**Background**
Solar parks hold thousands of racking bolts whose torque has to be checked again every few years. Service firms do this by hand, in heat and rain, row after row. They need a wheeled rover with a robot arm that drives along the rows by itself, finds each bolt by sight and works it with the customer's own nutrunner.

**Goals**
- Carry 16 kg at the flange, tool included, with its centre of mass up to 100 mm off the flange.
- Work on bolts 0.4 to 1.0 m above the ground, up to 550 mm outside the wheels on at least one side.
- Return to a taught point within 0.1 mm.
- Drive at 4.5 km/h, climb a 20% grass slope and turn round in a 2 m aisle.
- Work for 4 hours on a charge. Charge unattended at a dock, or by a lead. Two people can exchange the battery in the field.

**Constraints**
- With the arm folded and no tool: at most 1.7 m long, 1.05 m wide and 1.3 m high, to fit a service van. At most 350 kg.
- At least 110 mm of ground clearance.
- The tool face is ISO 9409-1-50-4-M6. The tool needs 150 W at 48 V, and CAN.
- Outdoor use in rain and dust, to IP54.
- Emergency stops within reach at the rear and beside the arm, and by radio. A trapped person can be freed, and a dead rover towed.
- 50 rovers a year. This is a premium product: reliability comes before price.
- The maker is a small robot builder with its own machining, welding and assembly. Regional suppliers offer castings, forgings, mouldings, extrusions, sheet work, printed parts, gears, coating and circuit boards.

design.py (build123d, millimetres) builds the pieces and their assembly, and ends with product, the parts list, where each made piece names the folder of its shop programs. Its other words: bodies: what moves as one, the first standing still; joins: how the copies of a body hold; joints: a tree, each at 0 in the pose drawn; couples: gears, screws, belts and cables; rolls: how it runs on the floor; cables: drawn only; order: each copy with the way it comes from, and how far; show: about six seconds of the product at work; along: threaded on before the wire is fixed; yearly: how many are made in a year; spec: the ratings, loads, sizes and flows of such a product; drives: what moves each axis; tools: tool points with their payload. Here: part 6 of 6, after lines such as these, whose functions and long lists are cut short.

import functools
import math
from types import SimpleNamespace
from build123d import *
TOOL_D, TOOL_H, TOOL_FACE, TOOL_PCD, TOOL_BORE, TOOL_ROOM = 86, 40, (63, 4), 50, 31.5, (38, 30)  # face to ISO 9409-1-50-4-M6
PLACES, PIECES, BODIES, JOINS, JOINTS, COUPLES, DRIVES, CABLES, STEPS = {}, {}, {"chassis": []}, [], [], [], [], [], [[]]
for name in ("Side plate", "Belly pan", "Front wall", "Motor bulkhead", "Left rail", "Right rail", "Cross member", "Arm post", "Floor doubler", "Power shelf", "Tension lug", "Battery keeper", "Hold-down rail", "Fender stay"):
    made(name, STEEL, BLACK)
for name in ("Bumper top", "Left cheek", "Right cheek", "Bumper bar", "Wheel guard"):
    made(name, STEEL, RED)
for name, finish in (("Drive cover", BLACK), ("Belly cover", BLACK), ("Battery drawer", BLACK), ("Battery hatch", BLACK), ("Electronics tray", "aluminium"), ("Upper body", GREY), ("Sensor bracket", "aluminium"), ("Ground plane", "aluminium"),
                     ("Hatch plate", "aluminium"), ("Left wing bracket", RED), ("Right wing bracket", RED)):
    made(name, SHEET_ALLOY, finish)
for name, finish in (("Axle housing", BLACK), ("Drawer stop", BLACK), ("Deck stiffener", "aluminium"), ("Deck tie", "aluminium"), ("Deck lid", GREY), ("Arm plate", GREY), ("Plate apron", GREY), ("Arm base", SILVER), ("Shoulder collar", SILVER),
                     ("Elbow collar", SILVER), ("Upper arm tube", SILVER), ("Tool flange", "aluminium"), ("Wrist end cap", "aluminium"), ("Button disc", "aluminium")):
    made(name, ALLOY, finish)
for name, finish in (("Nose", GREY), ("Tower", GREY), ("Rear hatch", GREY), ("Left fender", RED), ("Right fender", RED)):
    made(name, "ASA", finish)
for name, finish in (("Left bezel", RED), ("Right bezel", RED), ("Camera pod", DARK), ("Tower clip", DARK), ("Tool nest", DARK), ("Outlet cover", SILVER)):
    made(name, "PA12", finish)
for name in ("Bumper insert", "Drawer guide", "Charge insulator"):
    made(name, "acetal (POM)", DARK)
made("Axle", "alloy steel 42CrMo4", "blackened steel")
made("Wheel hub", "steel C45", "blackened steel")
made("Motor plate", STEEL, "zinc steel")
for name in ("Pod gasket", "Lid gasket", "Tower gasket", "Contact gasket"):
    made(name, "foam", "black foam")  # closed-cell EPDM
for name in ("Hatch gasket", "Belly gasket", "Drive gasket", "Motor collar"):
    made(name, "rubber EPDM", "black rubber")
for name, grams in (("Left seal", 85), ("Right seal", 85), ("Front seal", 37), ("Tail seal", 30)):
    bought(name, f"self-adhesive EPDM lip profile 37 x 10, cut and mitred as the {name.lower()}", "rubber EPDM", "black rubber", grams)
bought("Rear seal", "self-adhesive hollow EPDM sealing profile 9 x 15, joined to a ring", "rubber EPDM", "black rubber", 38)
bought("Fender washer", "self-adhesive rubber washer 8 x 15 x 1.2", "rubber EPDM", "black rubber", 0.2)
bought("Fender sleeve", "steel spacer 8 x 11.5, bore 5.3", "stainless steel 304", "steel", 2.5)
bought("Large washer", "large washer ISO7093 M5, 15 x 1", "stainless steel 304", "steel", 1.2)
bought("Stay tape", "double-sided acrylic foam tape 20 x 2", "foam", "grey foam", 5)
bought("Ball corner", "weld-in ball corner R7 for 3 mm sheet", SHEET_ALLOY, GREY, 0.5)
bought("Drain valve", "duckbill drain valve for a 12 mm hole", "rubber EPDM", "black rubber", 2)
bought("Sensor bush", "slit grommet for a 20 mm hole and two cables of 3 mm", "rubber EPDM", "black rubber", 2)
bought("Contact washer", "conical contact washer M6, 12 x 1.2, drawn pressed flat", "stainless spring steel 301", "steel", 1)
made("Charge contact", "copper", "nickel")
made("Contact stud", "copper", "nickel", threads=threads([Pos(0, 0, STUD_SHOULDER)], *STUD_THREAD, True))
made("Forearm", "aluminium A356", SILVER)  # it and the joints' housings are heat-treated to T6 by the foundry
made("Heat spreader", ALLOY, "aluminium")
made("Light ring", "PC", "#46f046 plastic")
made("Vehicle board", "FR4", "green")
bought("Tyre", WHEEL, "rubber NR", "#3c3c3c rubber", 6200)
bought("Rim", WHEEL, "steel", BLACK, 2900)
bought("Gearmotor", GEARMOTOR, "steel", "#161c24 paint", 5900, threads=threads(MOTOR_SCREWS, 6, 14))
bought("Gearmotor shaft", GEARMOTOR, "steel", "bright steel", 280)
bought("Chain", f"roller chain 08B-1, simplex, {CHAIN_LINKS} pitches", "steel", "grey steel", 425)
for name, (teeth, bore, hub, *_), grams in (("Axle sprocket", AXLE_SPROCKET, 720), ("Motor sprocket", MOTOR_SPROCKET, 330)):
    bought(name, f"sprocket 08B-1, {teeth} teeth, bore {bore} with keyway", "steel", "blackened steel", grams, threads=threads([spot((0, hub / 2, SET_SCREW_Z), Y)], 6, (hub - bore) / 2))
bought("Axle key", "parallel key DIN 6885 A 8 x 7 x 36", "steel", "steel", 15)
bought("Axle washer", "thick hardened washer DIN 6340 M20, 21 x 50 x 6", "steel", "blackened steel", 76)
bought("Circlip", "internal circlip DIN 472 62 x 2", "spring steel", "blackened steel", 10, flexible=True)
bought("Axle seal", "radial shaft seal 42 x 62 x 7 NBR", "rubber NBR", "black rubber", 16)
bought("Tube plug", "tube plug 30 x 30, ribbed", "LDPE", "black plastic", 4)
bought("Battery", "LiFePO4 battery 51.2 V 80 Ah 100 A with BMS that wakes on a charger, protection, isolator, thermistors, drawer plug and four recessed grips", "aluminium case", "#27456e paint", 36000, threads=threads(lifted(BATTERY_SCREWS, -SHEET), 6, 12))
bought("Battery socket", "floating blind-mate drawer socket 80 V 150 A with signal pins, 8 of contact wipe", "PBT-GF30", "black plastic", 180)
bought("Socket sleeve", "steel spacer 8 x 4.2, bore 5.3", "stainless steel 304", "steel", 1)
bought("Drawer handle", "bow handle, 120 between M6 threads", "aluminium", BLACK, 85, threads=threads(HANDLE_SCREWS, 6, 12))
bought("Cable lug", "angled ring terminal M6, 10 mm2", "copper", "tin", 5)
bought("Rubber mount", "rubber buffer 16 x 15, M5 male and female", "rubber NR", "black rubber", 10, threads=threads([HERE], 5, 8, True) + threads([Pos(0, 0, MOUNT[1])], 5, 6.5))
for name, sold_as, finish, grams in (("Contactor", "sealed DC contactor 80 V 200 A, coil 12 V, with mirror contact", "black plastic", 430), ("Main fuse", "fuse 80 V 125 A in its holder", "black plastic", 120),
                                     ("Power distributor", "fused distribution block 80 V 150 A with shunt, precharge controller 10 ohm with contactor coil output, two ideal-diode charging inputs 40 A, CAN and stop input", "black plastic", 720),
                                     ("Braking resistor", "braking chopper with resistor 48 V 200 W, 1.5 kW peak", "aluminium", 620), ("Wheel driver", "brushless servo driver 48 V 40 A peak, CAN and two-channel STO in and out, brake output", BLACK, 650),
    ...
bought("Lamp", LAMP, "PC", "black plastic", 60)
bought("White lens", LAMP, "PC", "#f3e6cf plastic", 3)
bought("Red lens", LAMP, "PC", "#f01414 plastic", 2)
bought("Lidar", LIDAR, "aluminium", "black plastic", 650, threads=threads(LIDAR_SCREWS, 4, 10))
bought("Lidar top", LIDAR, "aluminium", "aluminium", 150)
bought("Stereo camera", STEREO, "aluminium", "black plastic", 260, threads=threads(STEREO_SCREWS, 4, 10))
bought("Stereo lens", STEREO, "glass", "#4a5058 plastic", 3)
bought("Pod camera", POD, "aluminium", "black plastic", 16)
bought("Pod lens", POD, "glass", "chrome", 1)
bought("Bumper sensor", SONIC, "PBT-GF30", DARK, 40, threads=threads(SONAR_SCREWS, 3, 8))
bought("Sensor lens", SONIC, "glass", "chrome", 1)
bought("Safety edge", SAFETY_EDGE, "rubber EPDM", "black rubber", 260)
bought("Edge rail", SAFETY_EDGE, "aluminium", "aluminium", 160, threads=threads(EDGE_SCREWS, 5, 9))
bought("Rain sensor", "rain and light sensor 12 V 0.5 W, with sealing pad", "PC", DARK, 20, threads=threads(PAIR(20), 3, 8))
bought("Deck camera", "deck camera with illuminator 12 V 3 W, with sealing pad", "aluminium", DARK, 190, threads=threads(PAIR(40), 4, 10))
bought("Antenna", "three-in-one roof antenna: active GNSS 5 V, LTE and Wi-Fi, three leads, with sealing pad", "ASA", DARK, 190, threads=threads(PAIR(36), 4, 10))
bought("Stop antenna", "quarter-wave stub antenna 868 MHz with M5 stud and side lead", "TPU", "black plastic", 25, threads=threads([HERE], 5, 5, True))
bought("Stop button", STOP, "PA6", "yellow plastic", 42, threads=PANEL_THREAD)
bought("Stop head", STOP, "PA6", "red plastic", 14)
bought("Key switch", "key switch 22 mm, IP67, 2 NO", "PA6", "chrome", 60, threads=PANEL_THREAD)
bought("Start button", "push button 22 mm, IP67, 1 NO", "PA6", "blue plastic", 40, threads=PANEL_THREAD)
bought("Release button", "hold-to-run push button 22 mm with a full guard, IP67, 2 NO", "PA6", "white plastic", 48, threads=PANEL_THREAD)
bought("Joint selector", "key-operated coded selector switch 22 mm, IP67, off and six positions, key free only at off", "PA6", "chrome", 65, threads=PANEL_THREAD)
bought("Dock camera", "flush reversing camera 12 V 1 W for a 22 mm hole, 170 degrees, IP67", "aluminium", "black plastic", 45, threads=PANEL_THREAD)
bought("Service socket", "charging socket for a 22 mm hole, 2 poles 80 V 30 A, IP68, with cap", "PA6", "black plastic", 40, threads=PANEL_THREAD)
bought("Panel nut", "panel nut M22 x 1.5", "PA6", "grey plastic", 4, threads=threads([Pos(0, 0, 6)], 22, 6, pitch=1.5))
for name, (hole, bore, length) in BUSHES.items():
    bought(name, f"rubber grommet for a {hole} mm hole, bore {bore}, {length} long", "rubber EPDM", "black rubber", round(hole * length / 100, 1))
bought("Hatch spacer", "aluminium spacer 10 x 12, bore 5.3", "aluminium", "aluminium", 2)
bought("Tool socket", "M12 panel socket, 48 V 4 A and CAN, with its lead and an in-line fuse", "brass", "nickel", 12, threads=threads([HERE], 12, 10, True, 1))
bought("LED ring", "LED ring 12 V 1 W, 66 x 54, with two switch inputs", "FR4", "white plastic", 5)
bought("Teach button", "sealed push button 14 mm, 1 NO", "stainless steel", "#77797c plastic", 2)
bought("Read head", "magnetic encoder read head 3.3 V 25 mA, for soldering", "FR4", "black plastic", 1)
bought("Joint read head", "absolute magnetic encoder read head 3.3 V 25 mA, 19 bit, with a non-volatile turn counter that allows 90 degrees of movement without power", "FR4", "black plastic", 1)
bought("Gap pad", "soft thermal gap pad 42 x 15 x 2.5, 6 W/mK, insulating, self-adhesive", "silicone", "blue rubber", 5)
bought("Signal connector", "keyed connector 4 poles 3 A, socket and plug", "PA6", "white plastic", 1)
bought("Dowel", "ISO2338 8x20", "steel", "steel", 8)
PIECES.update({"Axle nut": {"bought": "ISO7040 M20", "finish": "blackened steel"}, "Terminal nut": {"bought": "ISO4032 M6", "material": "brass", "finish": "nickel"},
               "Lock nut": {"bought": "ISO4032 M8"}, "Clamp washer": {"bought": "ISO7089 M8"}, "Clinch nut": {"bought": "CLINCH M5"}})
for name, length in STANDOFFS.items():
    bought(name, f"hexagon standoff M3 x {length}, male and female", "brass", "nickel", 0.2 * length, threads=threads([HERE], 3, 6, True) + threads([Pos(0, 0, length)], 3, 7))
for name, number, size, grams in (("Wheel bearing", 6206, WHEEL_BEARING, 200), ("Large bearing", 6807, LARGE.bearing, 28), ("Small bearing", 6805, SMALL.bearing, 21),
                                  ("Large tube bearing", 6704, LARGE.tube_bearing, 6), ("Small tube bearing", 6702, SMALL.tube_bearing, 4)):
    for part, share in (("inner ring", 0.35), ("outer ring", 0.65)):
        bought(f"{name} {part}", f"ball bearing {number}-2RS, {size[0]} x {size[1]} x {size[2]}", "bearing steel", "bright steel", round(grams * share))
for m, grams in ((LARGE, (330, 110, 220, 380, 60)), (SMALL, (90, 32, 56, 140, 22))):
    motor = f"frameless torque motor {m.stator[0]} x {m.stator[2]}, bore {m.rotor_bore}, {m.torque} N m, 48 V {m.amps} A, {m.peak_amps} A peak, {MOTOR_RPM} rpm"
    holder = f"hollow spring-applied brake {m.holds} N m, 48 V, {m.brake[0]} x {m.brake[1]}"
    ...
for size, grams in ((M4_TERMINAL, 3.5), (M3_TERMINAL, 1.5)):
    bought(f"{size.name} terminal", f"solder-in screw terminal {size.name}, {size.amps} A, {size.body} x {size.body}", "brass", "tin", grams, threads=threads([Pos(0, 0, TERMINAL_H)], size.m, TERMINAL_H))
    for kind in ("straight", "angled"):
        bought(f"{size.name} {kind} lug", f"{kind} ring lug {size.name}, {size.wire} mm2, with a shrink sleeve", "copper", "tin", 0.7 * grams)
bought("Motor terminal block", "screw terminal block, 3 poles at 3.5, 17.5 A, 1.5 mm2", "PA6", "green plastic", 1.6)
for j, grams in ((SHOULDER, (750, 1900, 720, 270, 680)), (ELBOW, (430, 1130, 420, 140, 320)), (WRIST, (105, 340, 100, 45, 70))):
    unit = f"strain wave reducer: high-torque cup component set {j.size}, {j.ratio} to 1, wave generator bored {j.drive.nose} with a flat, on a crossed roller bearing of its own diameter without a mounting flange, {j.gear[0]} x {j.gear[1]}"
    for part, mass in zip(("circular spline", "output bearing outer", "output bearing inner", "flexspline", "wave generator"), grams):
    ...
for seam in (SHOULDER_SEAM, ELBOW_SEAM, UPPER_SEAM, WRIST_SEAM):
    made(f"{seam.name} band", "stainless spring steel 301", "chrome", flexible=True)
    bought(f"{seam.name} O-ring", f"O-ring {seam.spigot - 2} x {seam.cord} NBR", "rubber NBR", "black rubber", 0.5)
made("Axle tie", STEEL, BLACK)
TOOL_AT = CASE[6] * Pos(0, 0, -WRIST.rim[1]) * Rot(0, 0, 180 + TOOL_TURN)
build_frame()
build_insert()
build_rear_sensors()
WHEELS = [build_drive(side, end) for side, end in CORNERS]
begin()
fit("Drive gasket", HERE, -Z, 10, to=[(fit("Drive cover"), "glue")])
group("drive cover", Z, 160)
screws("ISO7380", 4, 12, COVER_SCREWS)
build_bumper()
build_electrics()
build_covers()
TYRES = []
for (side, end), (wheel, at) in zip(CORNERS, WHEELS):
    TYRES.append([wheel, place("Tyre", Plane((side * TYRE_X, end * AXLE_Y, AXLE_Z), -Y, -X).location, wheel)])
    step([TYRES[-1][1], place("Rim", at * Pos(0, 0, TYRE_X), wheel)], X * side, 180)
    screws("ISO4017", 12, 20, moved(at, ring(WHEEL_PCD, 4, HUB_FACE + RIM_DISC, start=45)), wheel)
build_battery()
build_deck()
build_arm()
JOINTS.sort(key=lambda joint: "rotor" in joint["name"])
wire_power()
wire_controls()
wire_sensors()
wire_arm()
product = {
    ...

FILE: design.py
    "pieces": PIECES,
    "bodies": BODIES,
    "joins": JOINS,
    # Each arm joint has the range of the bare arm. On the rover the controller also keeps the arm clear of the deck, the nose and itself,
    #   which a range can't say
    "joints": JOINTS,
    "couples": COUPLES,
    "drives": DRIVES,

    # Rails. Battery 51.2 V (57.6 V full), 100 A, through its drawer socket, 25 mm2 cables and a 125 A fuse. Drive rail, called 48 V: two contactors
    #   in series, then the distributor; 30 A fuses and 2 x 4 mm2 to each wheel driver and the braking resistor, an 80 A fuse and 2 x 10 mm2 to
    #   the arm controller. Arm and wheels share the 100 A: the rover stands while the arm moves at full power.
    # Precharge. The safety relay closes the first contactor, with the second still open. The distributor fills the drive rail from between the
    #   two through 10 ohms (5.8 A at most), and closes the second by its own coil output once the rail is within 2 V of the battery (about 70 A).
    #   That output takes its supply from the safety relay, so a stop drops both; their mirror contacts lie in the relay's start circuit.
    # Standby. A 10 mm2 link from ahead of the contactors feeds the distributor's standby rail, with a 5 A fuse each for the converter, which the
    #   key switches on, and for the arm's rescue. 12 V, 16 A from the converter: computer 5 A, switch and lidar (PoE) 1.5 A, router 0.7 A, safety
    #   relay with contactor coils 1 A, vehicle board 2.2 A. All is under 60 V, so nothing needs a protective earth.
    # Charging. 57.6 V, 30 A from the dock's contacts or the service socket, each through a 40 A fuse and an ideal diode into the standby link.
    #   The diodes need no supply and leave contacts and socket dead, so it charges with the key off, and a flat battery's management wakes on it.
    # Wheels. Each motor (18 A, 36 A peak), with its brake and encoder: a hybrid cable with 3 x 2.5 mm2 to its driver. The vehicle's CAN (violet,
    #   500 kbit/s) runs from the computer over the vehicle board and from driver to driver, ended by 120 ohms in the computer and the last driver.
    # Arm. 48 V (red and black: 8 mm2 ETFE wire up to J3, then 2.5 mm2 behind a 25 A fuse on J3's board) runs from the controller from screw terminal
    #   to screw terminal, and CAN (violet) from socket to socket, twisting in the cable tubes; a switch on J6's board ends the bus. Each joint's board
    #   drives its motor (three leads; 25 A, 42 A peak in J1 to J3; 7.5 A, 16 A peak in the wrist) and brake (white), and carries the read heads of both
    #   encoders. The board of J6 also feeds the light ring with its buttons (green) and the tool socket. All six joints at rated torque and speed draw 73 A.
    # Stop. The stop buttons at the rear and beside the arm, the radio stop, the safety edge, the key and the start button (yellow) go to the safety
    #   relay, which drops both contactors, both channels of the wheel drivers' STO, and the arm controller's enable; all brakes close by their springs.
    # Rescue. The key selector beside the arm picks one joint. While the guarded release button is held, the arm controller feeds the boards from the
    #   standby rail; that joint's motor takes up the weight, then its brake alone opens, and it yields to a hand at 5 degrees a second (under 150 W).
    #   To tow the rover, a key turns the cam on each wheel motor, between side plate and tyre.
    # Sensors. Six pod cameras, the stereo, deck and dock cameras: coax to the computer. Lidar and router: switch. The roof antenna's three leads: router.
    #   Stub antenna: safety relay. Front and rear obstacle sensors, rain sensor, inertial unit, lamps and the battery's management: each to its own
    #   socket on the vehicle board, where plugs that are wired differently differ in series or pin count. It reverses at 0.1 m/s at most, so that it stops within the safety edge's travel.
    "cables": CABLES,
    "order": STEPS[0],
    "rolls": {"along": [0, -1, 0], "wheels": TYRES},
    "tools": [{"on": "Tool flange-1", "at": tuple((TOOL_AT * Pos(0, 0, -TOOL_H)).position), "payload_kg": 16}],
    "show": [{"move": {"roll": 700}, "seconds": 1.5},
             {"move": {"J1": 100, "J2": 15, "J3": 45, "J4": -60}, "seconds": 1.3},
             {"move": {"J1": 150, "J2": -15, "J3": 60, "J4": -45, "J5": 90}, "seconds": 1.2},
             {"move": {"J6": 360}, "seconds": 1, "steady": True},
             {"move": {"J1": 0, "J2": 0, "J3": 0, "J4": 0, "J5": 0, "J6": 0}, "seconds": 1.6}],
    "spec": {"grams": 305000,
             "volts": 51.2, "watts": 4500, "mates": [["Tool flange-1", "PCD 50"]]},
}
